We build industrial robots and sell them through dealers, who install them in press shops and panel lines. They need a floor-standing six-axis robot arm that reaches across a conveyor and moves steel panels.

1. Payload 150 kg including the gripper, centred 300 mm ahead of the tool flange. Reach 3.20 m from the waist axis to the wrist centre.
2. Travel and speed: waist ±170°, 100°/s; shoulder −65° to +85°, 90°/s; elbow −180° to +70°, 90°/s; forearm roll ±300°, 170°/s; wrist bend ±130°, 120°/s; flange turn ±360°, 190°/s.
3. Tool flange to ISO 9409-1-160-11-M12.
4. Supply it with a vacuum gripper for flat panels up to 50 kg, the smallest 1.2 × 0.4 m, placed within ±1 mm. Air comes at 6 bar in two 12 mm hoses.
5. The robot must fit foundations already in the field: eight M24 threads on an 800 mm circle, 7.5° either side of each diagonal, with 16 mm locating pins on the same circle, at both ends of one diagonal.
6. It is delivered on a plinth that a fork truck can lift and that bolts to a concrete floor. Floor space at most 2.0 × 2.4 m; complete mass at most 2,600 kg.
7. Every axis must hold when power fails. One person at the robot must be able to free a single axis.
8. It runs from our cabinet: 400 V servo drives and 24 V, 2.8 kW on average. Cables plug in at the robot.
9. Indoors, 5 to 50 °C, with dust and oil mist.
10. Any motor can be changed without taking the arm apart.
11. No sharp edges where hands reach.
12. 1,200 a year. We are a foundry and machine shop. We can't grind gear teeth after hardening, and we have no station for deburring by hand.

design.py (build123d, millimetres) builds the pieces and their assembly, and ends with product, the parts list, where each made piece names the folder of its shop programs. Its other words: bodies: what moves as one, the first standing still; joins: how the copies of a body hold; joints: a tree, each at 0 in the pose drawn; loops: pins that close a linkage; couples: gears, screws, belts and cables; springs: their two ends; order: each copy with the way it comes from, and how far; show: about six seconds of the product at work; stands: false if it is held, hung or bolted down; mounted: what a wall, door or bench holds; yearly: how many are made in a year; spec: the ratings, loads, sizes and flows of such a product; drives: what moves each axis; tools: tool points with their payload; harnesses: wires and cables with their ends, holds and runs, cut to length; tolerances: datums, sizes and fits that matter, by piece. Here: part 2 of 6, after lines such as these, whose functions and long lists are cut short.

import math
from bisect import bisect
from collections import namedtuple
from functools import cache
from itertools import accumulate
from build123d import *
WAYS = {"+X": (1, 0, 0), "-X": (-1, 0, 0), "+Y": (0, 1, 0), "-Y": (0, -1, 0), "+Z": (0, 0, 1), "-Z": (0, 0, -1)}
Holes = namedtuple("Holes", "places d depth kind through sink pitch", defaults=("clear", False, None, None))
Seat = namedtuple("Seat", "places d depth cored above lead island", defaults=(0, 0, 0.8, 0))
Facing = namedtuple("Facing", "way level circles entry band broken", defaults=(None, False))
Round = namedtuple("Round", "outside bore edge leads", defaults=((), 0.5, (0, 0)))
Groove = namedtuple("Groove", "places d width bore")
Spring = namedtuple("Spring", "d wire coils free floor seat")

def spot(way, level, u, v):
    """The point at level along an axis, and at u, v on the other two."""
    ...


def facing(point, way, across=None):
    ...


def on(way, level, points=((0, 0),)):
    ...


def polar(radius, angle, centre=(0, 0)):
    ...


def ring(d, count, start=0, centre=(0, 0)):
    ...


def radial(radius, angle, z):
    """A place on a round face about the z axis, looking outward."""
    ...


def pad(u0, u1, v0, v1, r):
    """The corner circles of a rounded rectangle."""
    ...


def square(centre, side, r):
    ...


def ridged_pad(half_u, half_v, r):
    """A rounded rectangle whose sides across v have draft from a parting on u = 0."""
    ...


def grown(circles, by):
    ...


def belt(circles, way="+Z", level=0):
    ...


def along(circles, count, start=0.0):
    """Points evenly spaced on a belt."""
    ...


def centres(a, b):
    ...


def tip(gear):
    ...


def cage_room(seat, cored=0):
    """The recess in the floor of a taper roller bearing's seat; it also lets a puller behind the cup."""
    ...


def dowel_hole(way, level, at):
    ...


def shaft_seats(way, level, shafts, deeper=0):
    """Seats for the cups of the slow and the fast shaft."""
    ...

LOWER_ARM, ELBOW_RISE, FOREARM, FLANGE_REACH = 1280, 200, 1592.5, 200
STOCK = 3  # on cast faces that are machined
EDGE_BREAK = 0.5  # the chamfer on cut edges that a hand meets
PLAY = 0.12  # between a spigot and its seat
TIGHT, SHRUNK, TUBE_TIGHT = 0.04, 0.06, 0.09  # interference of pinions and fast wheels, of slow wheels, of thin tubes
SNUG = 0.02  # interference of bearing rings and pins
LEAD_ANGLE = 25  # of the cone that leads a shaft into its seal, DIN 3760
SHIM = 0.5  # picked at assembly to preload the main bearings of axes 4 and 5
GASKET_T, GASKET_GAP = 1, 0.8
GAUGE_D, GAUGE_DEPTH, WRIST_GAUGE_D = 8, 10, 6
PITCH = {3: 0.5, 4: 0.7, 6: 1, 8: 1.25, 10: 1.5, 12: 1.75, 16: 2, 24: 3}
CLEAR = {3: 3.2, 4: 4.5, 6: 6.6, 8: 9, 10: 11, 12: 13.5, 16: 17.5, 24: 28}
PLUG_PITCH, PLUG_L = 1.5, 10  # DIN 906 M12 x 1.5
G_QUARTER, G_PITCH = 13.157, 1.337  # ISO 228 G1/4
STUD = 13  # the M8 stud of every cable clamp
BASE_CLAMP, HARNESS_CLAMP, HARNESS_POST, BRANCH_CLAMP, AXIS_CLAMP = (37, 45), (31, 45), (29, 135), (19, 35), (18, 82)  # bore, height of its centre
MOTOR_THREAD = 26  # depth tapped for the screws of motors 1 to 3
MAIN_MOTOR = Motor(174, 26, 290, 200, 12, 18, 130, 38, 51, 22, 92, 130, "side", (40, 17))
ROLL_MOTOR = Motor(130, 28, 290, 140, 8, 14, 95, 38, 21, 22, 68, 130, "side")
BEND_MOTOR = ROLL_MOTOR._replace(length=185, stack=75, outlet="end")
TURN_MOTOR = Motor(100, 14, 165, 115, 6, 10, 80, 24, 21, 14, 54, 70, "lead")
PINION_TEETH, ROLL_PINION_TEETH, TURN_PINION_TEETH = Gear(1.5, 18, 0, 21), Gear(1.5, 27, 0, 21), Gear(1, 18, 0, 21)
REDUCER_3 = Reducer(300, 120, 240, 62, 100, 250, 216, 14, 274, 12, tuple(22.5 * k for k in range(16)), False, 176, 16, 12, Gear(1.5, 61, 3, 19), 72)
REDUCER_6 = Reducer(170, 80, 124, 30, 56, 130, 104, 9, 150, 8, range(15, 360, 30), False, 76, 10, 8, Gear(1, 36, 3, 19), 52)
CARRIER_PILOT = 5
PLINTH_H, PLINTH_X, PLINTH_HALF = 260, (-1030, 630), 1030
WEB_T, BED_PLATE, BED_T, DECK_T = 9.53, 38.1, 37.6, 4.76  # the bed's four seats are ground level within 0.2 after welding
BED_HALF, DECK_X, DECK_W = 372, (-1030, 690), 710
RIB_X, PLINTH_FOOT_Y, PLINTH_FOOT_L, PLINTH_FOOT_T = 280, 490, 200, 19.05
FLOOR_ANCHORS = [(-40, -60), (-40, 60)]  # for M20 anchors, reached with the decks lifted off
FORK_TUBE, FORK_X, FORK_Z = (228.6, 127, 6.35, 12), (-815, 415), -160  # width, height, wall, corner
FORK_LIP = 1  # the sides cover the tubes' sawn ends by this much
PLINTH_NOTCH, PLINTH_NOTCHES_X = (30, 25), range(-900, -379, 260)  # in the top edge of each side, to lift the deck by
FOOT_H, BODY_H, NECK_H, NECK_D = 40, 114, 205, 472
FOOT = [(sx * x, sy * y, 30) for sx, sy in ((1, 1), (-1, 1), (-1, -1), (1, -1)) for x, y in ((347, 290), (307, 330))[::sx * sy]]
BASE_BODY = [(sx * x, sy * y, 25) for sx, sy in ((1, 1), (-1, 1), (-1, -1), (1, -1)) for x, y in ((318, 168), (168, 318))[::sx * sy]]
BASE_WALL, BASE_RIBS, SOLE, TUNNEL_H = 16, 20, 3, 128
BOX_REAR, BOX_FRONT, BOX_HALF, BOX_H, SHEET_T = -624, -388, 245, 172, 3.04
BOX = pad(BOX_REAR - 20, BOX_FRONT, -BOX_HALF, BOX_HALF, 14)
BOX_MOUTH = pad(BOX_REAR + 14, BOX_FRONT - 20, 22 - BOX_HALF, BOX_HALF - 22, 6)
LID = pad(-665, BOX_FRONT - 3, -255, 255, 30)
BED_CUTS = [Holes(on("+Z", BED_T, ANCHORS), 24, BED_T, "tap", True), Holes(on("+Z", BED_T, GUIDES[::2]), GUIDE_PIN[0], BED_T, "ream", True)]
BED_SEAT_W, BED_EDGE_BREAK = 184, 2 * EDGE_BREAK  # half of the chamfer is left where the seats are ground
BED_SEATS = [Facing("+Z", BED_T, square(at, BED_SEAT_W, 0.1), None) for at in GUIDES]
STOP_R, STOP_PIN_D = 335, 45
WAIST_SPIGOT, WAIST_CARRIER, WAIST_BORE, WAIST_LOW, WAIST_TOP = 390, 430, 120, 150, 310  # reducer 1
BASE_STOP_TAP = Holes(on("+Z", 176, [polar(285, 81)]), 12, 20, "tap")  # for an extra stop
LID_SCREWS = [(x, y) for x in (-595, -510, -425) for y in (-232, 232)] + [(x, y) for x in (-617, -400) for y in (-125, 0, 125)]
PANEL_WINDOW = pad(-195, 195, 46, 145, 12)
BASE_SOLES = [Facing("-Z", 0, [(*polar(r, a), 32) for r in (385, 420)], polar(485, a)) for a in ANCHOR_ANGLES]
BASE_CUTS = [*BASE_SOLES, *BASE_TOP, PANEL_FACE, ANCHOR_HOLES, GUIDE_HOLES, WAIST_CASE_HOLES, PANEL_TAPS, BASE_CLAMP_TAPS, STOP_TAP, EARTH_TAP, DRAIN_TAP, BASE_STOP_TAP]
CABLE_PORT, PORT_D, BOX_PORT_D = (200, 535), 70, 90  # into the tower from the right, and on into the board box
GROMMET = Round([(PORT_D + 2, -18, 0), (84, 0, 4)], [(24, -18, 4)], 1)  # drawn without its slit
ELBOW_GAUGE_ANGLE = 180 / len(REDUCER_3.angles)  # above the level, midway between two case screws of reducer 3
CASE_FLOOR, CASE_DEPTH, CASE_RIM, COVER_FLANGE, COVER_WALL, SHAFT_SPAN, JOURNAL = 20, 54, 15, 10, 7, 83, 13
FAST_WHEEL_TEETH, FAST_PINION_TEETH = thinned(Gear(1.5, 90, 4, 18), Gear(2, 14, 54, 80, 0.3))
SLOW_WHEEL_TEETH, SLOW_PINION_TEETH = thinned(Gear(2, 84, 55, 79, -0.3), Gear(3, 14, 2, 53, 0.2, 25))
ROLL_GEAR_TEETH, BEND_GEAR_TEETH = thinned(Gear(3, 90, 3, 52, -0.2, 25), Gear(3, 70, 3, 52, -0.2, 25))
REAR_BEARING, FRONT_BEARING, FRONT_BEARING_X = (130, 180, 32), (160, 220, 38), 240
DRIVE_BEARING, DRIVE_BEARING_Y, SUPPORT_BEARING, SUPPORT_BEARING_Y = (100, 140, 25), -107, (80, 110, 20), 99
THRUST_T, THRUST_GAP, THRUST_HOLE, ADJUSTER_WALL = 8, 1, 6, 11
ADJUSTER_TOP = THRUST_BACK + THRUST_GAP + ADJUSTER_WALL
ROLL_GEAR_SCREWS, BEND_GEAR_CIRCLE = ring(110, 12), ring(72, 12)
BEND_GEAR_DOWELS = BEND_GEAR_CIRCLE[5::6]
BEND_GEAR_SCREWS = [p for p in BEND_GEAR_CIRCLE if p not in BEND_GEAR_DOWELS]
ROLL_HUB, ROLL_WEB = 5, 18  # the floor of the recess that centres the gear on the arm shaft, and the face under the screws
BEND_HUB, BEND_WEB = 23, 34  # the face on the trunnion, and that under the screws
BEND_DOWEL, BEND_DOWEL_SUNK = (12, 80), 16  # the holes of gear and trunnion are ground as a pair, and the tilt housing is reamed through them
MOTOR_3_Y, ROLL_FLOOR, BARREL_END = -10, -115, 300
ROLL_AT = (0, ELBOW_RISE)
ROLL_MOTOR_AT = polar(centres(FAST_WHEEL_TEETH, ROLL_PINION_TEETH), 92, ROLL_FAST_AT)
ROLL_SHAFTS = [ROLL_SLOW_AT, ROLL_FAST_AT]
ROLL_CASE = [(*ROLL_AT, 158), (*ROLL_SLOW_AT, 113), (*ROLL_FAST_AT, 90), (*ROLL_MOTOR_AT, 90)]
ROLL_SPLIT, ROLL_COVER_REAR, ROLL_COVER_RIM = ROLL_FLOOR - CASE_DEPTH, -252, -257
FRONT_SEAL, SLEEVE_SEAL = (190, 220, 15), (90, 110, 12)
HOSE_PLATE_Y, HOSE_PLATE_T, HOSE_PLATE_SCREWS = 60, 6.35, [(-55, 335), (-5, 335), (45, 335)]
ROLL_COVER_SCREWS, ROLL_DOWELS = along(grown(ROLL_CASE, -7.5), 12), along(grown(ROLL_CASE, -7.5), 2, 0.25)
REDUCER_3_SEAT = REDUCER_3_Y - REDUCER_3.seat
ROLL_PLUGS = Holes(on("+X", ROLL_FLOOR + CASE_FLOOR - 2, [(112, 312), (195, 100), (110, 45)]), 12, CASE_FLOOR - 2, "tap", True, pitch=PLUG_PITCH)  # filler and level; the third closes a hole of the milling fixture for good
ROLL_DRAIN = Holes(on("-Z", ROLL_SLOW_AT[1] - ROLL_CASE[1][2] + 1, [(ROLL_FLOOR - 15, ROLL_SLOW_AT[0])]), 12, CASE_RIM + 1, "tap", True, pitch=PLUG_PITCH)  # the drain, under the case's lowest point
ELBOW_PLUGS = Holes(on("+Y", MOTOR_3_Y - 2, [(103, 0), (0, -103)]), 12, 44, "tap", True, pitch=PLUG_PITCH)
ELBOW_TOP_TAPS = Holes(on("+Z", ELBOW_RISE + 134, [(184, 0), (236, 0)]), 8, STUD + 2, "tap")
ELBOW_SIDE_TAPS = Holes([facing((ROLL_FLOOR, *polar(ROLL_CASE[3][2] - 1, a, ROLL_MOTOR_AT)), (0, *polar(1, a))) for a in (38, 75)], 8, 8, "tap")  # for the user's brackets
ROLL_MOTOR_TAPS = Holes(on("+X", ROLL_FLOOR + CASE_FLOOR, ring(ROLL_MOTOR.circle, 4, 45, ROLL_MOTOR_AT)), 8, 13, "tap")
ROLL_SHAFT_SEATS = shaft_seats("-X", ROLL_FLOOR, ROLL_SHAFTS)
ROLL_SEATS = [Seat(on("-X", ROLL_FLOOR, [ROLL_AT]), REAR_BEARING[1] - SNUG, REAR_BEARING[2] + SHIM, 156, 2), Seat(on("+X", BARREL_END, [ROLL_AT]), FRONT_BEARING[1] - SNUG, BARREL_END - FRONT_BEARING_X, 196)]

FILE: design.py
ELBOW_GAUGES = Holes([Rot(0, -ELBOW_GAUGE_ANGLE, 0) * facing((REDUCER_3.d / 2, REDUCER_3_SEAT + 12, 0), WAYS["+X"])] + on("-Y", -134, [(BARREL_END - 15, ELBOW_RISE)]), GAUGE_D, GAUGE_DEPTH, "pin")
ELBOW_CUTS = [
    Facing("-X", ROLL_SPLIT, grown(ROLL_CASE, 20), ROLL_AT, 60, broken=True),
    *ROLL_SEATS, *[cage_room(seat, seat.cored) for seat in ROLL_SEATS], *ROLL_SHAFT_SEATS, *map(cage_room, ROLL_SHAFT_SEATS),
    Holes(on("-X", ROLL_SPLIT, ROLL_COVER_SCREWS), 6, 14, "tap"),
    Holes(on("-X", ROLL_SPLIT, ROLL_DOWELS), 6, 10, "ream"),
    Facing("+X", BARREL_END, [(*ROLL_AT, 152)], ROLL_AT, 60, broken=True),
    Facing("+X", ROLL_FLOOR + CASE_FLOOR, square(ROLL_MOTOR_AT, ROLL_MOTOR.side + 6, 32), ROLL_MOTOR_AT),
    Seat(on("-X", ROLL_FLOOR, [ROLL_MOTOR_AT]), ROLL_MOTOR.pilot, CASE_FLOOR + 4, ROLL_MOTOR.pilot - 2 * STOCK, 1, 0),
    ROLL_MOTOR_TAPS,
    Facing("-Y", REDUCER_3_SEAT, [(0, 0, REDUCER_3.d / 2 + 3)], (0, 0), 40),
    Seat(on("-Y", REDUCER_3_SEAT), REDUCER_3.spigot, 22, REDUCER_3.spigot - 2 * STOCK),
    Holes(on("-Y", REDUCER_3_SEAT, [polar(REDUCER_3.circle / 2, a) for a in REDUCER_3.angles]), 12, 25, "tap"),
    Facing("+Y", MOTOR_3_Y, square((0, 0), MAIN_MOTOR.side + 6, 32), (0, 0)),
    Facing("+Y", HOSE_PLATE_Y, [(-62, 345, 32), (75, 345, 32)], (105, 370)),
    Seat(on("+Y", MOTOR_3_Y), MAIN_MOTOR.pilot, 6, 70),
    Holes(on("+Y", MOTOR_3_Y, ring(MAIN_MOTOR.circle, 4, 45)), MAIN_MOTOR.screw, MOTOR_THREAD, "tap"),
    Holes(on("+Y", HOSE_PLATE_Y, HOSE_PLATE_SCREWS), 10, 23, "tap"),
    ROLL_PLUGS, ROLL_DRAIN, ELBOW_PLUGS, ELBOW_TOP_TAPS, ELBOW_SIDE_TAPS, ELBOW_GAUGES,
]
ROLL_COVER_HOLES = Holes(on("-X", ROLL_SPLIT - COVER_FLANGE + 2, ROLL_COVER_SCREWS), CLEAR[6], COVER_FLANGE - 2, through=True, sink=(12, 3))
ROLL_COVER_BOSSES = [(205, 75, -228), (55, 105, -252)]  # y, z and x of the cable clamps' seats
ROLL_COVER_TAPS = Holes([facing((x, y, z), WAYS["-X"]) for y, z, x in ROLL_COVER_BOSSES], 8, STUD + 2, "tap")
ROLL_ADJUSTERS = Holes(on("-X", ROLL_FLOOR - ADJUSTER_TOP, ROLL_SHAFTS), 12, ADJUSTER_WALL, "tap", True, (20, 16), PLUG_PITCH)
ROLL_COVER_CUTS = [
    Facing("+X", ROLL_SPLIT, grown(ROLL_CASE, 20), ROLL_AT, 60, broken=True),
    *shaft_seats("+X", ROLL_FLOOR - SHAFT_SPAN, ROLL_SHAFTS, THRUST_T + THRUST_GAP),
    Seat(on("+X", ROLL_COVER_REAR + 20, [ROLL_AT]), SLEEVE_SEAL[1], 14, 92, 1),
    Holes(on("+X", ROLL_SPLIT, ROLL_DOWELS), 6.02, COVER_FLANGE, "ream", True),
    ROLL_COVER_HOLES, ROLL_COVER_TAPS, ROLL_ADJUSTERS,
]

# ---------------------------------------------------------------- arm shaft, forearm and extender: z along axis 4
SHAFT_END, WRIST_LENGTH, EXTENDER_L = 330, 450, 410
EXTENDER_END = FOREARM - WRIST_LENGTH
FOREARM_END = EXTENDER_END - EXTENDER_L
COLLAR_D, COLLAR_T, COLLAR_PILOT, TUBE_D = 244, 20, 180, 192
SHAFT_SCREWS, COLLAR_SCREWS = ring(242, 12, 15), ring(220, 12, 15)
COLLAR_SCREW, COLLAR_WASHER, COLLAR_THREAD = (12, 45), (24, 3), 25
COLLAR_DOWEL, SHAFT_DOWEL_AT, COLLAR_DOWEL_R = (10, 20), (0, 121), 110
SHAFT_TAIL, SHAFT_SHOULDER, SHAFT_FLANGE, WEAR_RING_BORE = ROLL_FLOOR - ROLL_HUB, FRONT_BEARING_X + FRONT_BEARING[2], 304, 176
ARM_SHAFT = Round([(REAR_BEARING[0] + SNUG, SHAFT_TAIL, -80), (REAR_BEARING[0] + 1, -78, 150), (FRONT_BEARING[0] + SNUG, 232, SHAFT_SHOULDER), (WEAR_RING_BORE + TUBE_TIGHT, SHAFT_SHOULDER, SHAFT_FLANGE),
                   (268, SHAFT_FLANGE, SHAFT_END), (150 - PLAY, SHAFT_END, SHAFT_END + 6)], [(SLEEVE_SEAL[0], SHAFT_TAIL, -75), (100, -68, 150), (124, 240, SHAFT_END + 6)], 1)
WEAR_RING = Round([(FRONT_SEAL[0], SHAFT_SHOULDER + 0.5, SHAFT_FLANGE)], [(WEAR_RING_BORE, SHAFT_SHOULDER + 0.5, SHAFT_FLANGE)], 1, (3.5, 0))  # the front seal's hardened track
ARM_SHAFT_TAPS = [Holes(on("-Z", SHAFT_TAIL, ROLL_GEAR_SCREWS), 10, 25, "tap"), Holes(on("+Z", SHAFT_END, SHAFT_SCREWS), 12, SHAFT_END - SHAFT_FLANGE, "tap", True)]
ARM_SHAFT_PINS = [dowel_hole("+Z", SHAFT_END, SHAFT_DOWEL_AT), Holes(on("-Y", -134, [(0, SHAFT_END - 13)]), GAUGE_D, GAUGE_DEPTH, "pin")]
SLEEVE_END, SLEEVE_TRACK = ROLL_COVER_REAR + 2, 24
CABLE_SLEEVE = Round([(SLEEVE_SEAL[0], SLEEVE_END, SHAFT_TAIL - 1), (SLEEVE_SEAL[0] + TUBE_TIGHT, SHAFT_TAIL, -80)], [(80, SLEEVE_END, -80)], 1, (2.5, 0))
FOREARM_TUBE = Round([(268, SHAFT_END, SHAFT_END + COLLAR_T), (214, SHAFT_END + COLLAR_T, SHAFT_END + 30), (204, SHAFT_END + 40, 625), (COLLAR_D + 4, 685, FOREARM_END)],
                     [(150, SHAFT_END, SHAFT_END + 20), (174, SHAFT_END + 40, 625), (208, 675, 685), (COLLAR_PILOT, FOREARM_END - 32, FOREARM_END)], 1)
FOREARM_HOLES = Holes(on("+Z", SHAFT_END + COLLAR_T, SHAFT_SCREWS), CLEAR[12], COLLAR_T, through=True)
FOREARM_TAPS = Holes(on("+Z", FOREARM_END, COLLAR_SCREWS), 12, COLLAR_THREAD, "tap")
FOREARM_DOWELS = [dowel_hole("-Z", SHAFT_END, SHAFT_DOWEL_AT), dowel_hole("+Z", FOREARM_END, (0, -COLLAR_DOWEL_R))]
FOREARM_HOSE_TAP = Holes(on("-X", -COLLAR_D / 2 - 2, [(0, FOREARM_END - 18)]), 8, STUD + 2, "tap")
FOREARM_PAD, FOREARM_PAD_W = [(114, 614, 4), (114, 666, 4), (98, 614, 4)], 40  # on the left, behind the collar
BULKHEAD = EXTENDER_L - 6  # keeps water and dust out of the wrist
WRIST_GROMMET = GROMMET._replace(bore=[(AXIS_CLAMP[0], *GROMMET.bore[0][1:])])
EXTENDER = Round([(COLLAR_PILOT - PLAY, -6, 0), (COLLAR_D, 0, COLLAR_T), (TUBE_D + 2, COLLAR_T, 30), (TUBE_D, 40, EXTENDER_L - 40), (TUBE_D + 2, EXTENDER_L - 30, EXTENDER_L - COLLAR_T),
                  (COLLAR_D, EXTENDER_L - COLLAR_T, EXTENDER_L), (COLLAR_PILOT - PLAY, EXTENDER_L, EXTENDER_L + 6)], [(165, -6, BULKHEAD - 4), (PORT_D, BULKHEAD, EXTENDER_L + 6)], 1)
EXTENDER_HOLES = [Holes(on(way, z, COLLAR_SCREWS), CLEAR[12], COLLAR_T, through=True) for way, z in (("+Z", COLLAR_T), ("-Z", EXTENDER_L - COLLAR_T))]
EXTENDER_DOWELS = [dowel_hole(way, z, (COLLAR_DOWEL_R, 0)) for way, z in (("-Z", 0), ("+Z", EXTENDER_L))]
AXIS_CLAMP_SEAT, AXIS_CLAMP_Z = 82.2, 300
EXTENDER_TAP = Holes(on("-Y", -TUBE_D / 2, [(0, AXIS_CLAMP_Z)]), 8, 15, "tap", True)
HATCH_D, HATCH_RIM, HATCH_X, HATCH_AT = 104, 140, 94, (0, 250)  # hand hole to the harness's clamp and grommet, on the right
HATCH_SCREWS = ring(124, 6)
HATCH_TAPS = Holes([on("+X", HATCH_X, [HATCH_AT])[0] * Pos(*p) for p in HATCH_SCREWS], 6, 9.8, "tap")
HATCH_CUTS = [Facing("+X", HATCH_X, [(*HATCH_AT, HATCH_RIM / 2 + 6)], (140, HATCH_AT[1])), Seat(on("+X", HATCH_X, [HATCH_AT]), HATCH_D, 33), HATCH_TAPS]

# ---------------------------------------------------------------- wrist fork: from the wrist centre; gear centres are (x, z)
CHEEK, FORK_GAP, THROAT = [(0, 0, 126), (-325, 0, 92)], 90, -212
CHEEK_SWELL, CHEEK_CHAMFER_END = 1, THROAT + 22  # what the draft adds to the outline at the gap; where the cutter stops short of the throat
FORK_WALL, BEND_FLOOR = 8, -112
BEND_SPLIT, BEND_COVER_TOP = BEND_FLOOR - 22, BEND_FLOOR - SHAFT_SPAN - 21
BEND_RIM = BEND_FLOOR - CASE_DEPTH  # the cover's rim is this high, to clear the bend gear
CABLE_FLOOR, CLAMP_FLOOR, CABLE_SPLIT, WRIST_COVER_TOP = FORK_GAP + FORK_WALL, 104, 135, 174
BEND_SLOW_AT = (-centres(BEND_GEAR_TEETH, SLOW_PINION_TEETH), 0)
BEND_FAST_AT = (BEND_SLOW_AT[0] - centres(SLOW_WHEEL_TEETH, FAST_PINION_TEETH), 0)
BEND_MOTOR_AT = (BEND_FAST_AT[0] - centres(FAST_WHEEL_TEETH, PINION_TEETH), 0)
BEND_SHAFTS = [BEND_SLOW_AT, BEND_FAST_AT]
BEARING_ROOF_T, BEARING_ROOF_MARGIN = 20, 45  # from wall to wall, and this far past both shafts, the gear cover's roof is thickened inward to bear their bearings' thrust
BEARING_ROOF = pad(BEND_FAST_AT[0] - BEARING_ROOF_MARGIN, BEND_SLOW_AT[0] + BEARING_ROOF_MARGIN, -CHEEK[0][2], CHEEK[0][2], 5)
MOTOR_POCKET = [(-229, -88, 5), (-229, 88, 5), (-325, 0, 83)]  # it cores out the corners behind the throat
# Both trunnion seals are smaller than their bearings' bores. The support bearing is packed with grease between its two seals.
BEND_SEAL, SUPPORT_SEAL, COLLAR_SEAL = (95, 120, 12), (75, 95, 5), (90, SUPPORT_BEARING[1], 8)
DRIVE_BOSS, SUPPORT_BOSS = DRIVE_BEARING_Y - 21, SUPPORT_BEARING_Y + 30
BEND_COVER_SCREWS, BEND_DOWELS, WRIST_COVER_SCREWS = along(grown(CHEEK, -7.5), 14, 0.2), along(grown(CHEEK, -7.5), 2, 0.1), along(grown(CHEEK, -7.5), 8, 0.75)
FORK_FIXTURE_TAPS = Holes(on("+X", THROAT, [(0, -52), (0, 52)]), 8, 10, "tap", True)  # for the milling fixture
BEND_PLUGS_AT = [(-150, -62), (-150, 62)]
BEND_PLUGS = Holes(on("+Y", -FORK_GAP, BEND_PLUGS_AT), 12, -FORK_GAP - BEND_FLOOR, "tap", True, pitch=PLUG_PITCH)
PLUG_ACCESS = Holes(on("+Y", CABLE_FLOOR, BEND_PLUGS_AT), 20, CABLE_FLOOR - FORK_GAP, through=True)
BLANKING_PLUG = Round([(PLUG_ACCESS.d + 0.6, -FORK_WALL, 0), (25, 0, 2)])
CHEEK_CLAMP_TAPS = Holes(on("+Y", CLAMP_FLOOR, [(-130, 38), (-130, -38)]), 8, CLAMP_FLOOR - FORK_GAP, "tap", True)
BEND_GAUGE_AT = (CHEEK[0][2] - 7.5, 0)
FORK_GAUGE = Holes(on("+Y", CABLE_SPLIT, [BEND_GAUGE_AT]), WRIST_GAUGE_D, CABLE_SPLIT - FORK_GAP, "ream", True)
BEND_MOTOR_TAPS = Holes(on("+Y", -FORK_GAP, ring(BEND_MOTOR.circle, 4, 45, BEND_MOTOR_AT)), 8, 13, "tap")
BEND_SHAFT_SEATS = shaft_seats("-Y", BEND_FLOOR, BEND_SHAFTS)
BEND_SEATS = [Seat(on("-Y", DRIVE_BOSS), DRIVE_BEARING[1] - SNUG, DRIVE_BEARING_Y - DRIVE_BOSS, 112, 1), Seat(on("+Y", SUPPORT_BOSS), SUPPORT_BEARING[1] - SNUG, SUPPORT_BOSS - SUPPORT_BEARING_Y, 86, 1)]
FORK_CUTS = [
    Facing("-Y", BEND_SPLIT, grown(CHEEK, 20), (0, 0), 60, broken=True),
    *BEND_SEATS, *[cage_room(seat, seat.cored) for seat in BEND_SEATS], *BEND_SHAFT_SEATS, *map(cage_room, BEND_SHAFT_SEATS),
    Seat(on("-Y", -FORK_GAP - BEND_SEAL[2]), BEND_SEAL[1], 14, BEND_SEAL[1] - 2 * STOCK),
    Seat(on("-Y", BEND_FLOOR, [BEND_MOTOR_AT]), BEND_MOTOR.pilot, 4 - FORK_GAP - BEND_FLOOR, BEND_MOTOR.pilot - 2 * STOCK, 1, 0),
    Holes(on("-Y", BEND_SPLIT, BEND_COVER_SCREWS), 6, 14, "tap"),
    Holes(on("-Y", BEND_SPLIT, BEND_DOWELS), 6, 10, "ream"),
    Facing("+Y", CABLE_SPLIT, grown(CHEEK, 20), (0, 0), 60, broken=True),
    Facing("+Y", -FORK_GAP, square(BEND_MOTOR_AT, BEND_MOTOR.side + 6, 32), BEND_MOTOR_AT),
    Seat(on("+Y", FORK_GAP + SUPPORT_SEAL[2]), SUPPORT_SEAL[1], 7, SUPPORT_SEAL[1] - 2 * STOCK),
    Holes(on("+Y", CABLE_SPLIT, WRIST_COVER_SCREWS), 6, 14, "tap"),
    BEND_MOTOR_TAPS,
    Facing("-X", -WRIST_LENGTH, [(0, 0, 132)], (0, 0), 60, broken=True),
    Seat(on("-X", -WRIST_LENGTH), COLLAR_PILOT, 8, COLLAR_PILOT - 2 * STOCK),
    Holes(on("-X", -WRIST_LENGTH, COLLAR_SCREWS), 12, COLLAR_THREAD, "tap"),
    dowel_hole("-X", -WRIST_LENGTH, (-COLLAR_DOWEL_R, 0))._replace(kind="ream"),
    FORK_FIXTURE_TAPS, PLUG_ACCESS, BEND_PLUGS, CHEEK_CLAMP_TAPS, FORK_GAUGE,
]
BEND_COVER_HOLES = Holes(on("-Y", BEND_RIM - COVER_FLANGE + 2, BEND_COVER_SCREWS), CLEAR[6], BEND_SPLIT - BEND_RIM + COVER_FLANGE - 2, through=True, sink=(12, 3))
BEND_ADJUSTERS = Holes(on("-Y", BEND_FLOOR - ADJUSTER_TOP, BEND_SHAFTS), 12, ADJUSTER_WALL, "tap", True, pitch=PLUG_PITCH)
BEND_COVER_CUTS = [
    Facing("+Y", BEND_SPLIT, grown(CHEEK, 20), (0, 0), 60, broken=True),
    *shaft_seats("+Y", BEND_FLOOR - SHAFT_SPAN, BEND_SHAFTS, THRUST_T + THRUST_GAP),
    Holes(on("+Y", BEND_SPLIT, BEND_DOWELS), 6.02, BEND_SPLIT - BEND_RIM + COVER_FLANGE, "ream", True),
    BEND_COVER_HOLES, BEND_ADJUSTERS,
]
WRIST_COVER_HOLES = Holes(on("+Y", CABLE_SPLIT + COVER_FLANGE - 2, WRIST_COVER_SCREWS), CLEAR[6], COVER_FLANGE - 2, through=True, sink=(12, 3))
WRIST_COVER_CUTS = [Facing("-Y", CABLE_SPLIT, grown(CHEEK, 20), (0, 0), 60), WRIST_COVER_HOLES, Holes(on("+Y", CABLE_SPLIT + COVER_FLANGE, [BEND_GAUGE_AT]), CLEAR[6], COVER_FLANGE, through=True)]

# ---------------------------------------------------------------- tilt housing and turning disc: z along axis 6, from the wrist centre
TILT_BODY, TILT_ROOM, TILT_REAR, TILT_FACE = ridged_pad(68, 85, 26), ridged_pad(57, 57, 12), -98, 88
DRIVE_SEAT, DRIVE_PILOT, SUPPORT_SEAT, SUPPORT_PILOT, SUPPORT_BORE = 84, 89, 82, 70, 38
MOTOR_6_Z, REDUCER_6_Z = 75, 95
REDUCER_6_SEAT, DISC_SEAT = REDUCER_6_Z + REDUCER_6.seat, REDUCER_6_Z + REDUCER_6.length
SUPPORT_SCREWS, TILT_LID_SCREWS = ring(56, 8, -45)[:7], [(x, y) for x in (-36, 36) for y in (-72, 72)]
TILT_FIXTURE_TAPS = Holes(on("+Z", REDUCER_6_SEAT, ring(154, 2)), 8, 56, "tap", True)  # for the milling fixture
TURN_PLUGS = Holes([on(way, side * 87, [(side * 22, 86)])[0] for way, side in (("+X", 1), ("-X", -1))], 12, 14, "tap", pitch=PLUG_PITCH)
TURN_OIL_WAYS = Holes(TURN_PLUGS.places, 8, 58)
TURN_MOTOR_TAPS = Holes(on("-Z", MOTOR_6_Z, ring(TURN_MOTOR.circle, 4, 45)), 6, 12, "tap")
TURN_GAUGE_ANGLE = 30
TURN_GAUGE = Holes([radial(86, TURN_GAUGE_ANGLE, REDUCER_6_SEAT - 12)], WRIST_GAUGE_D, 8, "pin")
TILT_CUTS = [
    Facing("+Z", REDUCER_6_SEAT, [(0, 0, 100)], (0, 0), 60, broken=True),
    Seat(on("+Z", REDUCER_6_SEAT), REDUCER_6.spigot, REDUCER_6.seat + 1, REDUCER_6.spigot - 2 * STOCK),
    Seat(on("+Z", REDUCER_6_Z - 3), TURN_MOTOR.pilot, 21, TURN_MOTOR.pilot - 2 * STOCK, 1, 0),
    Holes(on("+Z", REDUCER_6_SEAT, [polar(REDUCER_6.circle / 2, a) for a in REDUCER_6.angles]), 8, 16, "tap"),
    Facing("-Z", TILT_REAR, grown(TILT_BODY, 14), (0, 0), 60, broken=True),
    Facing("-Z", MOTOR_6_Z, square((0, 0), 112, 32), (0, 0)),
    TURN_MOTOR_TAPS,
    Holes(on("-Z", TILT_REAR, TILT_LID_SCREWS), 6, 15, "tap"),
    *[Facing(way, side * TILT_FACE, [(0, 0, 70)], (100, 0)) for way, side in (("+Y", 1), ("-Y", -1))],
    Seat(on("-Y", -TILT_FACE), DRIVE_PILOT, TILT_FACE - DRIVE_SEAT),
    Seat(on("+Y", TILT_FACE), SUPPORT_PILOT, TILT_FACE - SUPPORT_SEAT, SUPPORT_BORE - 2, lead=2.6),
    Holes(on("-Y", -DRIVE_SEAT, BEND_GEAR_SCREWS), 10, 20.3, "tap"),
    Holes(on("-Y", -DRIVE_SEAT, BEND_GEAR_DOWELS), BEND_DOWEL[0], BEND_DOWEL_SUNK + 1, "ream"),
    Holes(on("+Y", SUPPORT_SEAT, SUPPORT_SCREWS), 8, 18, "tap"),
    Holes(on("+Y", 86, [BEND_GAUGE_AT[::-1]]), WRIST_GAUGE_D, 8, "ream"),
    TILT_FIXTURE_TAPS, TURN_OIL_WAYS, TURN_PLUGS, TURN_GAUGE,
]
DRIVE_END, DRIVE_WEB = BEND_HUB - BEND_FLOOR, 16
TRUNNION_JACK = Holes(on("+Z", DRIVE_END), 16, DRIVE_WEB, "tap", True)  # a screw in it pushes the trunnion out of its seat
DRIVE_TRUNNION = Round([(DRIVE_PILOT - PLAY, DRIVE_SEAT, TILT_FACE), (BEND_SEAL[0], 94, 103), (DRIVE_BEARING[0] + SNUG, 106, DRIVE_END)],
                       [(48, DRIVE_SEAT, DRIVE_END - DRIVE_WEB), (TRUNNION_JACK.d - PITCH[TRUNNION_JACK.d], DRIVE_END - DRIVE_WEB, DRIVE_END)], 0.8)
DRIVE_TRUNNION_HOLES = [Holes(on("+Z", DRIVE_END, BEND_GEAR_SCREWS), CLEAR[10], DRIVE_END - DRIVE_SEAT, through=True),
                        Holes(on("+Z", DRIVE_END, BEND_GEAR_DOWELS), BEND_DOWEL[0], DRIVE_END - DRIVE_SEAT, "ream", True), TRUNNION_JACK]
SUPPORT_COLLAR, SUPPORT_HEADS, SUPPORT_END = SUPPORT_BEARING_Y + SUPPORT_BEARING[2] + SHIM, 116, SUPPORT_BOSS + 3
SUPPORT_TRUNNION = Round([(SUPPORT_PILOT - PLAY, SUPPORT_SEAT, 85.5), (SUPPORT_SEAL[0], FORK_GAP, 95), (SUPPORT_BEARING[0] + SNUG, 98, SUPPORT_COLLAR), (COLLAR_SEAL[0], SUPPORT_COLLAR, SUPPORT_END)],
                         [(SUPPORT_BORE, SUPPORT_SEAT, SUPPORT_END)], 0.8, (0, 2.5))
SUPPORT_HOLES = Holes(on("+Z", SUPPORT_HEADS, [(x, -z) for x, z in SUPPORT_SCREWS]), CLEAR[8], SUPPORT_HEADS - SUPPORT_SEAT, through=True, sink=(14.5, SUPPORT_END - SUPPORT_HEADS))
# Tool flange ISO 9409-1-160-11-M12.
TOOL_CIRCLE, TOOL_PILOT = ring(160, 12, 180), 100
DISC_RIM = 12  # the disc is wider than the gap between the cheeks; its back is bevelled to clear their cast edges at full bend
TURNING_DISC = Round([(126, DISC_SEAT - CARRIER_PILOT, 180), (178, 180, 184), (200, FLANGE_REACH - DISC_RIM, FLANGE_REACH)], [(REDUCER_6.bore - 1, DISC_SEAT - CARRIER_PILOT, DISC_SEAT), (30, DISC_SEAT, 192), (TOOL_PILOT, 192, FLANGE_REACH)], 0.8)
DISC_HOLES = Holes(on("+Z", 182, ring(REDUCER_6.out_circle, REDUCER_6.out_count)), CLEAR[10], 182 - DISC_SEAT, through=True, sink=(17.5, 10))
DISC_DOWEL, DISC_DOWEL_AT = (8, 16), [polar(REDUCER_6.out_circle / 2 + 4, 22.5)]
CARRIER_DOWEL_HOLE = Holes(on("+Z", REDUCER_6.length, DISC_DOWEL_AT), DISC_DOWEL[0], DISC_DOWEL[1] / 2 + 1, "pin")
DISC_PINS = [CARRIER_DOWEL_HOLE._replace(places=on("-Z", DISC_SEAT, DISC_DOWEL_AT)), TURN_GAUGE._replace(places=[radial(100, TURN_GAUGE_ANGLE, FLANGE_REACH - DISC_RIM / 2)])]
DISC_CUTS = [DISC_HOLES, Holes(on("+Z", FLANGE_REACH, TOOL_CIRCLE[1:]), 12, 20, "tap", True), Holes(on("+Z", FLANGE_REACH, TOOL_CIRCLE[:1]), 12, 12, "ream")]

# ---------------------------------------------------------------- gripper: z out of the tool flange
HOSE_ARM_T, HOSE_ARM_W, HOSE_ARM_L, HOSE_ARM_TAB, HOSE_ARM_BEND, HOSE_ARM_ANGLE = 6.35, 60, 355, 85, 8, 135
HOSE_ARM_TAP = Holes(on("+X", HOSE_ARM_L, [(0, -60)]), 8, HOSE_ARM_T, "tap", True)
HOSE_ARM_CRANK = [(166, -124), (21, 21), (-21, -21), (145, -187), (187, -187)]  # out along axis 5 and past the wrist cover before it turns to the tab, to clear the fork at full bend
ADAPTER_END, BEAM_SCREWS = 105, [(x, y) for x in (-14, 14) for y in (-36, 36)]
ADAPTER = Round([(TOOL_PILOT - PLAY, -6, HOSE_ARM_T), (180, HOSE_ARM_T, 22), (110, 22, ADAPTER_END)], [(40, -6, ADAPTER_END)], 1)  # its flange clears the fork's cast throat at full bend
ADAPTER_HOLES = Holes(on("+Z", 22, TOOL_CIRCLE[1::2]), CLEAR[12], 22 - HOSE_ARM_T, through=True)
ADAPTER_CUTS = [ADAPTER_HOLES, Holes(on("+Z", 22, TOOL_CIRCLE[:1]), 12.02, 22 - HOSE_ARM_T, "ream", True), Holes(on("+Z", ADAPTER_END, BEAM_SCREWS), 10, 28, "tap")]
BEAM, BEAM_CHANNEL_X, BEAM_CELL = (150, 1100, 40), 58, (22, 28, 35)  # two air channels and two hollow cells
CUPS = [(x, y) for x in (-BEAM_CHANNEL_X, BEAM_CHANNEL_X) for y in (-480, -290, -100, 100, 290, 480)]
CUP_D, CUP_H = 100, 38
CUP_TAPS = Holes(on("+Z", BEAM[2], CUPS), G_QUARTER, 12, "tap", pitch=G_PITCH)
INLET_TAPS = Holes(on("-Z", 0, [(-BEAM_CHANNEL_X, -370), (BEAM_CHANNEL_X, -200)]), G_QUARTER, 12, "tap", pitch=G_PITCH)
BEAM_PLUGS = [Holes(on(way, side * BEAM[1] / 2, [(x, BEAM[2] / 2) for x in (-BEAM_CHANNEL_X, BEAM_CHANNEL_X)]), 12, 14, "tap", pitch=PLUG_PITCH) for way, side in (("+Y", 1), ("-Y", -1))]
CELL_MOUTHS = [place for way, side in (("+Y", 1), ("-Y", -1)) for place in on(way, side * BEAM[1] / 2, [(x, BEAM[2] / 2) for x in (-BEAM_CELL[2], BEAM_CELL[2])])]
CELL_PLUG_DEPTH, CELL_PLUG_HEAD = 10, 1  # the plugs cover the sawn edges of the cells
BEAM_HOLES = Holes(on("+Z", BEAM[2], BEAM_SCREWS), CLEAR[10], BEAM[2], through=True)
BEAM_PORTS = Holes(CUP_TAPS.places + INLET_TAPS.places, 8, BEAM[2] / 2)
BEAM_CUTS = [BEAM_HOLES, BEAM_PORTS, CUP_TAPS, INLET_TAPS, *BEAM_PLUGS]

# ---------------------------------------------------------------- hose store over the elbow: x along the forearm, y up
HOOD_ROWS = [(x, y0, y1, -half, half, 2.6, 0) for x, y0, y1, half in (
    (-392, 455, 575, 45), (-280, 438, 645, 62), (-190, 432, 695, 70), (-100, 460, 722, 72), (20, 520, 730, 64), (110, 605, 736, 52), (170, 645, 742, 48), (215, 640, 750, 53), (255, 641, 750, 52))]
HOOD_TAIL, HOOD_WALL = 50, 1.5
HOSE_PLATE = [(-85, 318), (65, 318), (65, 400), (130, 430), (320, 450), (545, 545), (545, 665), (415, 665), (400, 545), (300, 500), (230, 540), (130, 540), (60, 505), (25, 520), (115, 602),
              (168, 636), (255, 636), (255, 756), (-100, 728), (-200, 697), (-213, 720), (-239, 705), (-226, 682), (-290, 645), (-375, 568), (-398, 515), (-375, 452), (-280, 432), (-185, 426), (-85, 440)]
EJECTOR, EJECTOR_AT, EJECTOR_SCREWS = (125, 90, 95), (480, 605), [(0, -52), (0, 52)]
REGULATOR, REGULATOR_AT, REGULATOR_SCREWS = (70, 56, 60), (180, 490), [(0, -35), (0, 35)]
STORE_CLAMP_TAP = Holes(on("+Z", HOSE_PLATE_T, [(200, 712)]), 8, HOSE_PLATE_T, "tap", True)
# The retractor: the hoses run round a sheave, which a spring draws back along a slot. It pays out the 480 mm that axis 4 winds round the forearm, and takes them in again.
SLIDE_AT, SLIDE_ANGLE, SLIDE_TRAVEL, SLIDE_BASE, SLIDE_PLAY = (-250, 545), 20, 250, 100, 0.3
SLIDE_LINE = Pos(*SLIDE_AT) * Rot(0, 0, SLIDE_ANGLE)
SLIDE_BUSH = Round([(16, 0, 7), (22, 7, 10)], [(10.1, 0, 10)], 0.3)  # ISO 2795
SHEAVE = Round([(146, 0.2, 2), (116, 2, 28), (146, 28, 29.8)], [(12.1, 0.2, 29.8)])
SHEAVE_AXLE = Round([(10, -16, 0), (12, 0, 30), (18, 30, 39)], edge=0.4)  # ISO 7379
RETURN_SPRING, RETURN_SPRING_Z, SPRING_POST = Spring(30, 2.5, 58, 195, 187, -97), -27, (6, 30)  # 28 to 108 N; its ends are measured along the slot
HOOK = (RETURN_SPRING.wire + SPRING_POST[0]) / 2
POSTS_ALONG = RETURN_SPRING.seat + HOOK, RETURN_SPRING.floor - HOOK
SLIDER_TAPS = [Holes(on("+Z", HOSE_PLATE_T, [(0, 0), (SLIDE_BASE, 0)]), 10, HOSE_PLATE_T, "tap", True), Holes(on("-Z", 0, [(POSTS_ALONG[1], 0)]), 6, HOSE_PLATE_T, "tap", True)]

SPRING_POST_TAP = SLIDER_TAPS[1]._replace(places=on("-Z", 0, [polar(POSTS_ALONG[0], SLIDE_ANGLE, SLIDE_AT)]))
HOSE_GUIDE_TAP = STORE_CLAMP_TAP._replace(places=on("+Z", HOSE_PLATE_T, [(118, 652)]))
VALVE_TAPS = Holes(on("-Z", 0, [(at[0] + u, at[1] + v) for at, spots in ((EJECTOR_AT, EJECTOR_SCREWS), (REGULATOR_AT, REGULATOR_SCREWS)) for u, v in spots]), 6, HOSE_PLATE_T, "tap", True)
HOSE_PLATE_TAPS = [VALVE_TAPS, STORE_CLAMP_TAP, HOSE_GUIDE_TAP, SPRING_POST_TAP]


# ================================================================ ways of building
UP, DOWN = (Align.CENTER, Align.CENTER, Align.MIN), (Align.CENTER, Align.CENTER, Align.MAX)


def spun(points, at=Location(), radius=0, corners=()):
    """A solid of revolution from (radius, z) points; the corners named by index are rounded."""
    with BuildPart() as part:
        with BuildSketch(Plane.XZ) as outline:
            Polygon(*points, align=None)
            if corners:
                fillet([v for v in outline.vertices() if any(math.dist((v.X, v.Y), points[k]) < 1e-4 for k in corners)], radius)
        revolve(axis=Axis.Z)
    return part.part.solid().moved(at)


def rod(d, z0, z1, at=Location()):
    return Solid.make_cylinder(d / 2, z1 - z0, Plane.XY.offset(z0)).moved(at)


def stub(d, z0, z1, at=Location()):
    """A cast boss or cored hole of diameter d at z1, which widens toward z0 by its draft."""
    return spun([(0, z0), (d / 2 + abs(z1 - z0) / 40, z0), (d / 2, z1), (0, z1)], at)


def shaft_at(way, centre=(0, 0)):
    return on(way, 0, [centre])[0]


def slab(way, circles, *levels, first=0, last=0):
    """A body through belts at (level, offset): the offsets give its draft. first, last: radius of the edge at either end."""
    solid = Solid.make_loft([belt(grown(circles, by), way, level) for level, by in levels], ruled=True)
    for radius, (level, _) in ((first, levels[0]), (last, levels[-1])):
        if radius:
            solid = solid.fillet(radius, [e for e in solid.edges() if abs(tuple(e.center())["XYZ".index(way[1])] - level) < 1e-3])
    return solid


def contour(steps, edge, sign, leads=(0, 0)):
    """(radius, z) along the outside (sign 1) or the bore (sign -1) of a round piece, its square edges chamfered."""
    points = []
    first, last = [(lead, lead / math.tan(math.radians(LEAD_ANGLE))) if lead else (edge, edge) for lead in leads]
    for k, (d, z0, z1) in enumerate(steps):
        before, after = steps[k - 1] if k else None, steps[k + 1] if k + 1 < len(steps) else None
        low = first if not before else (edge, edge) if before[2] == z0 and sign * (d - before[0]) > 2 * edge else (0, 0)
        high = last if not after else (edge, edge) if after[1] == z1 and sign * (d - after[0]) > 2 * edge else (0, 0)
        points += [(d / 2 - sign * low[0], z0), (d / 2, z0 + low[1])] if low[0] else [(d / 2, z0)]
        points += [(d / 2, z1 - high[1]), (d / 2 - sign * high[0], z1)] if high[0] else [(d / 2, z1)]
    return points


def turned(piece):
    inside = contour(piece.bore, piece.edge, -1) if piece.bore else [(0, piece.outside[0][1]), (0, piece.outside[-1][2])]
    return spun(contour(piece.outside, piece.edge, 1, piece.leads) + inside[::-1])


def pitch_of(holes):
    return holes.pitch or PITCH[holes.d]


def drilled(holes):
    """Diameter and full depth of the drill that opens a hole."""
    d = {"tap": round(holes.d - (holes.pitch or PITCH.get(holes.d, 0)) + 0.001, 1), "clear": holes.d}.get(holes.kind, round(holes.d - (0.2 if holes.d < 13 else 0.5), 1))
    return d, holes.depth + (1 if holes.through else 2 * pitch_of(holes) if holes.kind == "tap" else 1 if holes.kind == "ream" else 0)


def cutters(feature):
    """What a machined feature takes away."""
    if isinstance(feature, Facing):
        way, level, circles = feature[:3]
        if len(circles) == 1:
            return [rod(2 * circles[0][2], 0, STOCK + 1, on(way, level, [circles[0][:2]])[0])]
        return [Solid.extrude(Face(belt(circles, way, level)), Vector(WAYS[way]) * (STOCK + 1))]
    if isinstance(feature, Groove):
        return [rod(feature.d, 0, feature.width, place) for place in feature.places]
    r = feature.d / 2
    if isinstance(feature, Seat):
        lead, core, top = feature.lead, feature.island / 2, feature.above + 0.5
        wall = [(r, -lead), (r + lead + top, top)] if lead and not core else [(r, top)]
        middle = [(core - lead - top, top), (core, -lead)] if core else [(0, top)]
        points = [(core, -feature.depth), (r, -feature.depth), *wall, *middle]
    else:
        d, depth = drilled(feature)
        if feature.through:
            points = [(0, -depth), (r, -depth)]
        else:
            points = [(0, -depth - d / 2 * math.tan(math.radians(31 if feature.kind == "pin" else 20))), (d / 2, -depth)]
            points += [(d / 2, -feature.depth)] * (depth > feature.depth) + [(r, -feature.depth)] * (r > d / 2)
        points += [(r, 0), (feature.sink[0] / 2, 0), (feature.sink[0] / 2, feature.sink[1]), (0, feature.sink[1])] if feature.sink else [(r, 1), (0, 1)]
    tool = spun(points)
    return [tool.moved(place) for place in feature.places]


def faced_rims(piece, cut):
    """The outer wires of the faces that a facing leaves."""
    axis = Axis(spot(cut.way, cut.level, 0, 0), WAYS[cut.way])
    return [face.outer_wire() for face in piece.faces().filter_by(GeomType.PLANE).filter_by(axis).filter_by_position(axis, -0.01, 0.01)]


def machine(*features):
    if features:
        add([tool for feature in features for tool in cutters(feature)], mode=Mode.SUBTRACT)
    for feature in features:
        if isinstance(feature, Facing) and feature.broken:
            chamfer([edge for rim in faced_rims(solid(), feature) for edge in rim.edges()], EDGE_BREAK)


def bosses(holes, d, height):
    """Cast pads under holes."""
    return [spun([(0, 0), (d / 2, 0), (d / 2 + height / 6, -height), (0, -height)], place) for place in holes.places]


def hollow(*rooms):
    for room in rooms:
        add(room, mode=Mode.SUBTRACT)


def cored(outside, rooms):
    with BuildPart() as casting:
        add(outside)
        hollow(*rooms)
    return casting.part


def toothed_rim(gear):
    """Involute teeth on a thin rim, one of them on +x; each flank is drawn in arcs."""
    m, count, angle = gear.module, gear.teeth, math.radians(gear.angle)
    base, top = m * count / 2 * math.cos(angle), tip(gear) / 2
    root = top - 2.25 * m
    involute = lambda a: math.tan(a) - a
    half = lambda r: math.degrees((math.pi / 2 + 2 * gear.shift * math.tan(angle) - gear.backlash / m) / count + involute(angle) - involute(math.acos(min(base / r, 1))))
    start = max(base, root)
    arcs = [[start + (top - start) * f for f in arc] for arc in ([(0, 0.12, 0.3), (0.3, 0.65, 1)] if count < 40 else [(0, 0.5, 1)])]
    edges = []
    for k in range(count):
        middle = 360 * k / count
        for side in (-1, 1):
            edges += [Edge.make_three_point_arc(*[polar(r, middle + side * half(r)) for r in arc]) for arc in arcs]
            if root < start:
                edges.append(Edge.make_line(polar(root, middle + side * half(start)), polar(start, middle + side * half(start))))
        edges.append(Edge.make_line(polar(top, middle - half(top)), polar(top, middle + half(top))))
        edges.append(Edge.make_line(polar(root, middle + half(start)), polar(root, middle + 360 / count - half(start))))
    return Solid.extrude(Face(Wire(edges), [Wire.make_circle(root - 2)]), (0, 0, gear.z1 - gear.z0)).moved(Pos(0, 0, gear.z0))


def section(x, y0, y1, z0, z1, n, mid, slope, side):
    """The outline across x: y0 to y1 wide at height mid, z0 to z1 high, as full as n (above, below), leaning in by slope."""
    y, half, edges = (y0 + y1) / 2, (y1 - y0) / 2, []
    for high, power in zip((z1 - mid, z0 - mid), n):
        lean = min(slope * abs(high), 0.6 * half)
        turns = [k * math.pi / 400 for k in range(401)]
        rise = [abs(math.sin(t)) ** (2 / power) if 0 < k < 400 else 0 for k, t in enumerate(turns)]
        fine = [Vector(x, y + (half - lean * r) * math.copysign(abs(math.cos(t)) ** (2 / power), math.cos(t)), mid + high * r) for t, r in zip(turns, rise)]
        run = [0, *accumulate((b - a).length for a, b in zip(fine, fine[1:]))]
        spots = [(bisect(run, s := run[-1] * k / 12) - 1, s) for k in range(1, 12)]
        points = [fine[0], *(fine[i] + (fine[i + 1] - fine[i]) * ((s - run[i]) / (run[i + 1] - run[i])) for i, s in spots), fine[-1]]
        ways = [Vector(0, -lean, way * high).normalized() * (run[-1] / 12) for way in (1, -1)]
        edges.append(Edge.make_spline(points, ways, parameters=list(range(13)), scale=False))
    return Wire([edges[side < 0], Edge.make_line((x, y0, mid), (x, y1, mid))] if side else edges)


def domed(row, depth):
    """Rows that close a body's start over depth."""
    x, y0, y1, z0, z1, n, mid = row
    y = (y0 + y1) / 2
    return [(x + depth * (1 - math.sqrt(1 - f * f)), y + (y0 - y) * f, y + (y1 - y) * f, mid + (z0 - mid) * f, mid + (z1 - mid) * f, n, mid) for f in (0.12, 0.2, 0.3, 0.4, 0.5, 0.6, 0.7, 0.8, 0.87, 0.93, 0.97, 0.99, 1)]


def even(rows, count):
    """Rows at even steps, on curves that pass through the given ones and never overshoot them."""
    flat = [(*r[:5], *(r[5] if isinstance(r[5], tuple) else (r[5], r[5])), r[6]) for r in rows]
    steps = [math.hypot(b[0] - a[0], max(abs(v - u) for u, v in zip(a[1:5], b[1:5]))) for a, b in zip(flat, flat[1:])]
    rates = [[(v - u) / h for u, v in zip(a, b)] for a, b, h in zip(flat, flat[1:], steps)]
    slopes = [rates[0], *([2 * p * q / (p + q) if p * q > 0 else 0 for p, q in zip(a, b)] for a, b in zip(rates, rates[1:])), rates[-1]]
    out = []
    for i in range(count):
        s, k = i * sum(steps) / (count - 1), 0
        while k < len(steps) - 1 and s > steps[k]:
            s, k = s - steps[k], k + 1
        t, h = s / steps[k], steps[k]
        r = [(1 + 2 * t) * (1 - t) ** 2 * a + t * (1 - t) ** 2 * h * p + t * t * (3 - 2 * t) * b + t * t * (t - 1) * h * q for a, b, p, q in zip(flat[k], flat[k + 1], slopes[k], slopes[k + 1])]
        out.append((*r[:5], (r[5], r[6]), r[7]))
    return out


def inset(rows, wall):
    """Rows that lie a wall's thickness inside the given ones."""
    out = []
    for k, row in enumerate(rows):
        a, b = rows[max(k - 1, 0)], rows[min(k + 1, len(rows) - 1)]
        flares = [(b[i] - a[i]) / (b[0] - a[0]) * (-1) ** i for i in range(1, 5)]
        ahead = wall * math.sin(math.atan(max(0, min(flares))))
        out.append((row[0] + ahead, *(row[i] - (-1) ** i * (wall * math.hypot(1, flare) - ahead * flare) for i, flare in enumerate(flares, 1)), *row[5:]))
    return out


def body(rows, wall=0, dome=0, side=0, draft=2):
    """A smooth solid along x through rows (x, y0, y1, z0, z1, n, mid); with wall, the room inside it; with side, one half."""
    if dome:
        rows = even(domed(rows[0], dome) + rows[1:], 40)
    if wall:
        first, *middle, last = inset(rows, wall)
        rows = [(first[0] - (not dome), *first[1:]), *middle, (last[0] + 1, *last[1:])]
    rows = [(*r[:6], r[6] - side * bool(wall)) for r in (rows if dome else even(rows, 20))]
    return Solid.make_loft([section(*r, math.tan(math.radians(draft)), side) for r in rows])


def round_piece(profile, *features, rooms=(), teeth=None):
    with BuildPart() as piece:
        add(turned(profile._replace(outside=[(d - 4.6 * teeth.module if teeth and d == tip(teeth) else d, z0, z1) for d, z0, z1 in profile.outside])))
        machine(*features)
        hollow(*rooms)
        if teeth:
            add(toothed_rim(teeth), clean=False)
    return piece.part


def rims(piece):
    """The outer edges on both faces of a flat piece."""
    return [edge for side in (0, -1) for edge in piece.faces().sort_by(Axis.Z)[side].outer_wire().edges()]


def plate(circles, thickness, *openings, features=()):
    """A flat piece within a belt; openings are (diameter, centres)."""
    with BuildPart() as piece:
        with BuildSketch():
            add(Face(belt(circles)))
            for d, points in openings:
                with Locations(*points):
                    Circle(d / 2, mode=Mode.SUBTRACT)
        extrude(amount=thickness)
        machine(*features)
    return piece.part


def gasket(outside, inside, screws):
    with BuildPart() as piece:
        with BuildSketch():
            add(Face(belt(outside)))
            add(Face(belt(inside)), mode=Mode.SUBTRACT)
            with Locations(*screws):
                Circle(3.5, mode=Mode.SUBTRACT)
        extrude(amount=GASKET_T)
    return piece.part


# ================================================================ plinth
def make_plinth_side():
    with BuildPart() as side:
        with BuildSketch():
            with Locations((PLINTH_X[0], -PLINTH_H)):
                Rectangle(PLINTH_X[1] - PLINTH_X[0], PLINTH_H - DECK_T, align=Align.MIN)
            with Locations(*[(x, FORK_Z) for x in FORK_X]):
                RectangleRounded(*[size - 2 * (FORK_TUBE[2] + FORK_LIP) for size in FORK_TUBE[:2]], 6, mode=Mode.SUBTRACT)
            with Locations(*[(x, -DECK_T) for x in PLINTH_NOTCHES_X]):
                RectangleRounded(PLINTH_NOTCH[0], 2 * PLINTH_NOTCH[1], 6, mode=Mode.SUBTRACT)
        extrude(amount=WEB_T)
        chamfer(side.faces().filter_by(Axis.Z).edges(), EDGE_BREAK)
    return side.part


def web_outline():
    with BuildSketch() as outline:
        with Locations((0, -PLINTH_H)):
            Rectangle(2 * (PLINTH_HALF - WEB_T), PLINTH_H - DECK_T, align=(Align.CENTER, Align.MIN))
        Rectangle(2 * BED_HALF + 3, 2 * BED_T, mode=Mode.SUBTRACT)
    return outline.sketch


def make_plinth_web():
    with BuildPart() as web:
        extrude(web_outline(), WEB_T)
        chamfer(rims(web), EDGE_BREAK)
    return web.part


def make_plinth_rib():
    with BuildPart() as rib:
        extrude(web_outline(), WEB_T)
        with BuildSketch(), Locations((0, -PLINTH_H)), GridLocations(2 * PLINTH_FOOT_Y, 0, 2, 1):
            Rectangle(PLINTH_FOOT_L + 2, 2 * PLINTH_FOOT_T)
        extrude(amount=WEB_T, mode=Mode.SUBTRACT)
    return rib.part


def make_plinth_foot():
    return plate(pad(-95, 15, -PLINTH_FOOT_L / 2, PLINTH_FOOT_L / 2, 8), PLINTH_FOOT_T, (22, FLOOR_ANCHORS))


def make_fork_tube():
    width, height, wall, corner = FORK_TUBE
    with BuildPart() as tube:
        with BuildSketch():
            RectangleRounded(width, height, corner)
            RectangleRounded(width - 2 * wall, height - 2 * wall, corner - wall, mode=Mode.SUBTRACT)
        extrude(amount=PLINTH_HALF - WEB_T, both=True)
    return tube.part


def make_bed_plate():
    with BuildPart() as bed:
        add(plate(pad(*PLINTH_X, -BED_HALF, BED_HALF, 5), BED_PLATE))
        chamfer(rims(bed), BED_EDGE_BREAK)
        machine(*BED_SEATS, *BED_CUTS)
    return bed.part


def make_deck():
    with BuildPart() as deck:
        add(plate(pad(*DECK_X, -DECK_W / 2, DECK_W / 2, 20), DECK_T))
        chamfer(rims(deck), EDGE_BREAK)
    return deck.part


# ================================================================ base
@cache
def base_outside():
    with BuildPart() as base:
        add(slab("+Z", FOOT, (SOLE, 0), (FOOT_H, -1.5), last=6))
        add(slab("+Z", BASE_BODY, (30, 0), (BODY_H, -5), last=10))
        add(spun([(0, 100), (330, 100), (246, 178), (NECK_D / 2 + 1, 184), (NECK_D / 2, NECK_H + STOCK), (0, NECK_H + STOCK)]))
        rib = Solid.make_loft([belt(pad(222, reach, -half, half, 7), "+Z", z) for z, reach, half in ((105, 334, 13), (142, 322, 12), (192, 250, 10.5))], ruled=True)
        with PolarLocations(0, BASE_RIBS, 180 / BASE_RIBS):
            add(rib)
        add(slab("+Z", pad(230, 372, -70, 70, 22), (30, 0), (195, -5), last=8))  # calibration pad
        add(slab("+Z", pad(BOX_FRONT - 20, -280, -140, 140, 15), (SOLE, 0), (TUNNEL_H, -3), last=6))
        add(slab("+Z", BOX, (SOLE, 0), (BOX_H + STOCK, -4)))
        add(spun([(0, 100), (49, 100), (46, NECK_H + STOCK), (0, NECK_H + STOCK)], Pos(-STOP_R, 0)))
        add([slab("+Z", grown(sole.circles, -5), (-STOCK, -0.5), (SOLE + 1, 0)) for sole in BASE_SOLES])
        add(bosses(BASE_STOP_TAP, 30, 50))
        split(bisect_by=Plane.YZ.offset(BOX_REAR - STOCK))
    return base.part


@cache
def base_room():
    """Open below, with a tunnel to the connector box"""
    with BuildPart() as room:
        add(slab("+Z", BASE_BODY, (SOLE, -BASE_WALL), (BODY_H - BASE_WALL, -BASE_WALL - 4)))
        add(spun([(0, 90), (306, 90), (306, 98), (234, 164), (WAIST_SPIGOT / 2 - STOCK, 164), (WAIST_SPIGOT / 2 - STOCK, NECK_H + STOCK), (0, NECK_H + STOCK)]))
        add(slab("+Z", pad(245, 356, -54, 54, 12), (SOLE, 0), (178, -5)))
        add(spun([(0, 95), (30, 95), (29, 130), (STOP_PIN_D / 2 - STOCK, 140), (STOP_PIN_D / 2 - STOCK, NECK_H + STOCK), (0, NECK_H + STOCK)], Pos(-STOP_R, 0)))
        add(slab("+Z", BOX_MOUTH, (24, 0), (BOX_H + STOCK, 0)))
        add(slab("+X", pad(-105, 105, 24, 108, 15), (BOX_FRONT - 30, 0), (-270, 0)))
        add(slab("+X", PANEL_WINDOW, (BOX_REAR - STOCK, 0), (BOX_REAR + 20, 0)))
    return room.part


def make_base():
    with BuildPart() as base:
        add(base_outside())
        hollow(base_room())
        machine(*BASE_CUTS)
    return base.part


def make_box_lid():
    with BuildPart() as lid:
        add(plate(LID, SHEET_T, (7, LID_SCREWS)))
        chamfer(rims(lid), EDGE_BREAK)
    return lid.part


def make_lid_gasket():
    return gasket(pad(BOX_REAR, BOX_FRONT - 4, 4 - BOX_HALF, BOX_HALF - 4, 10), BOX_MOUTH, LID_SCREWS)
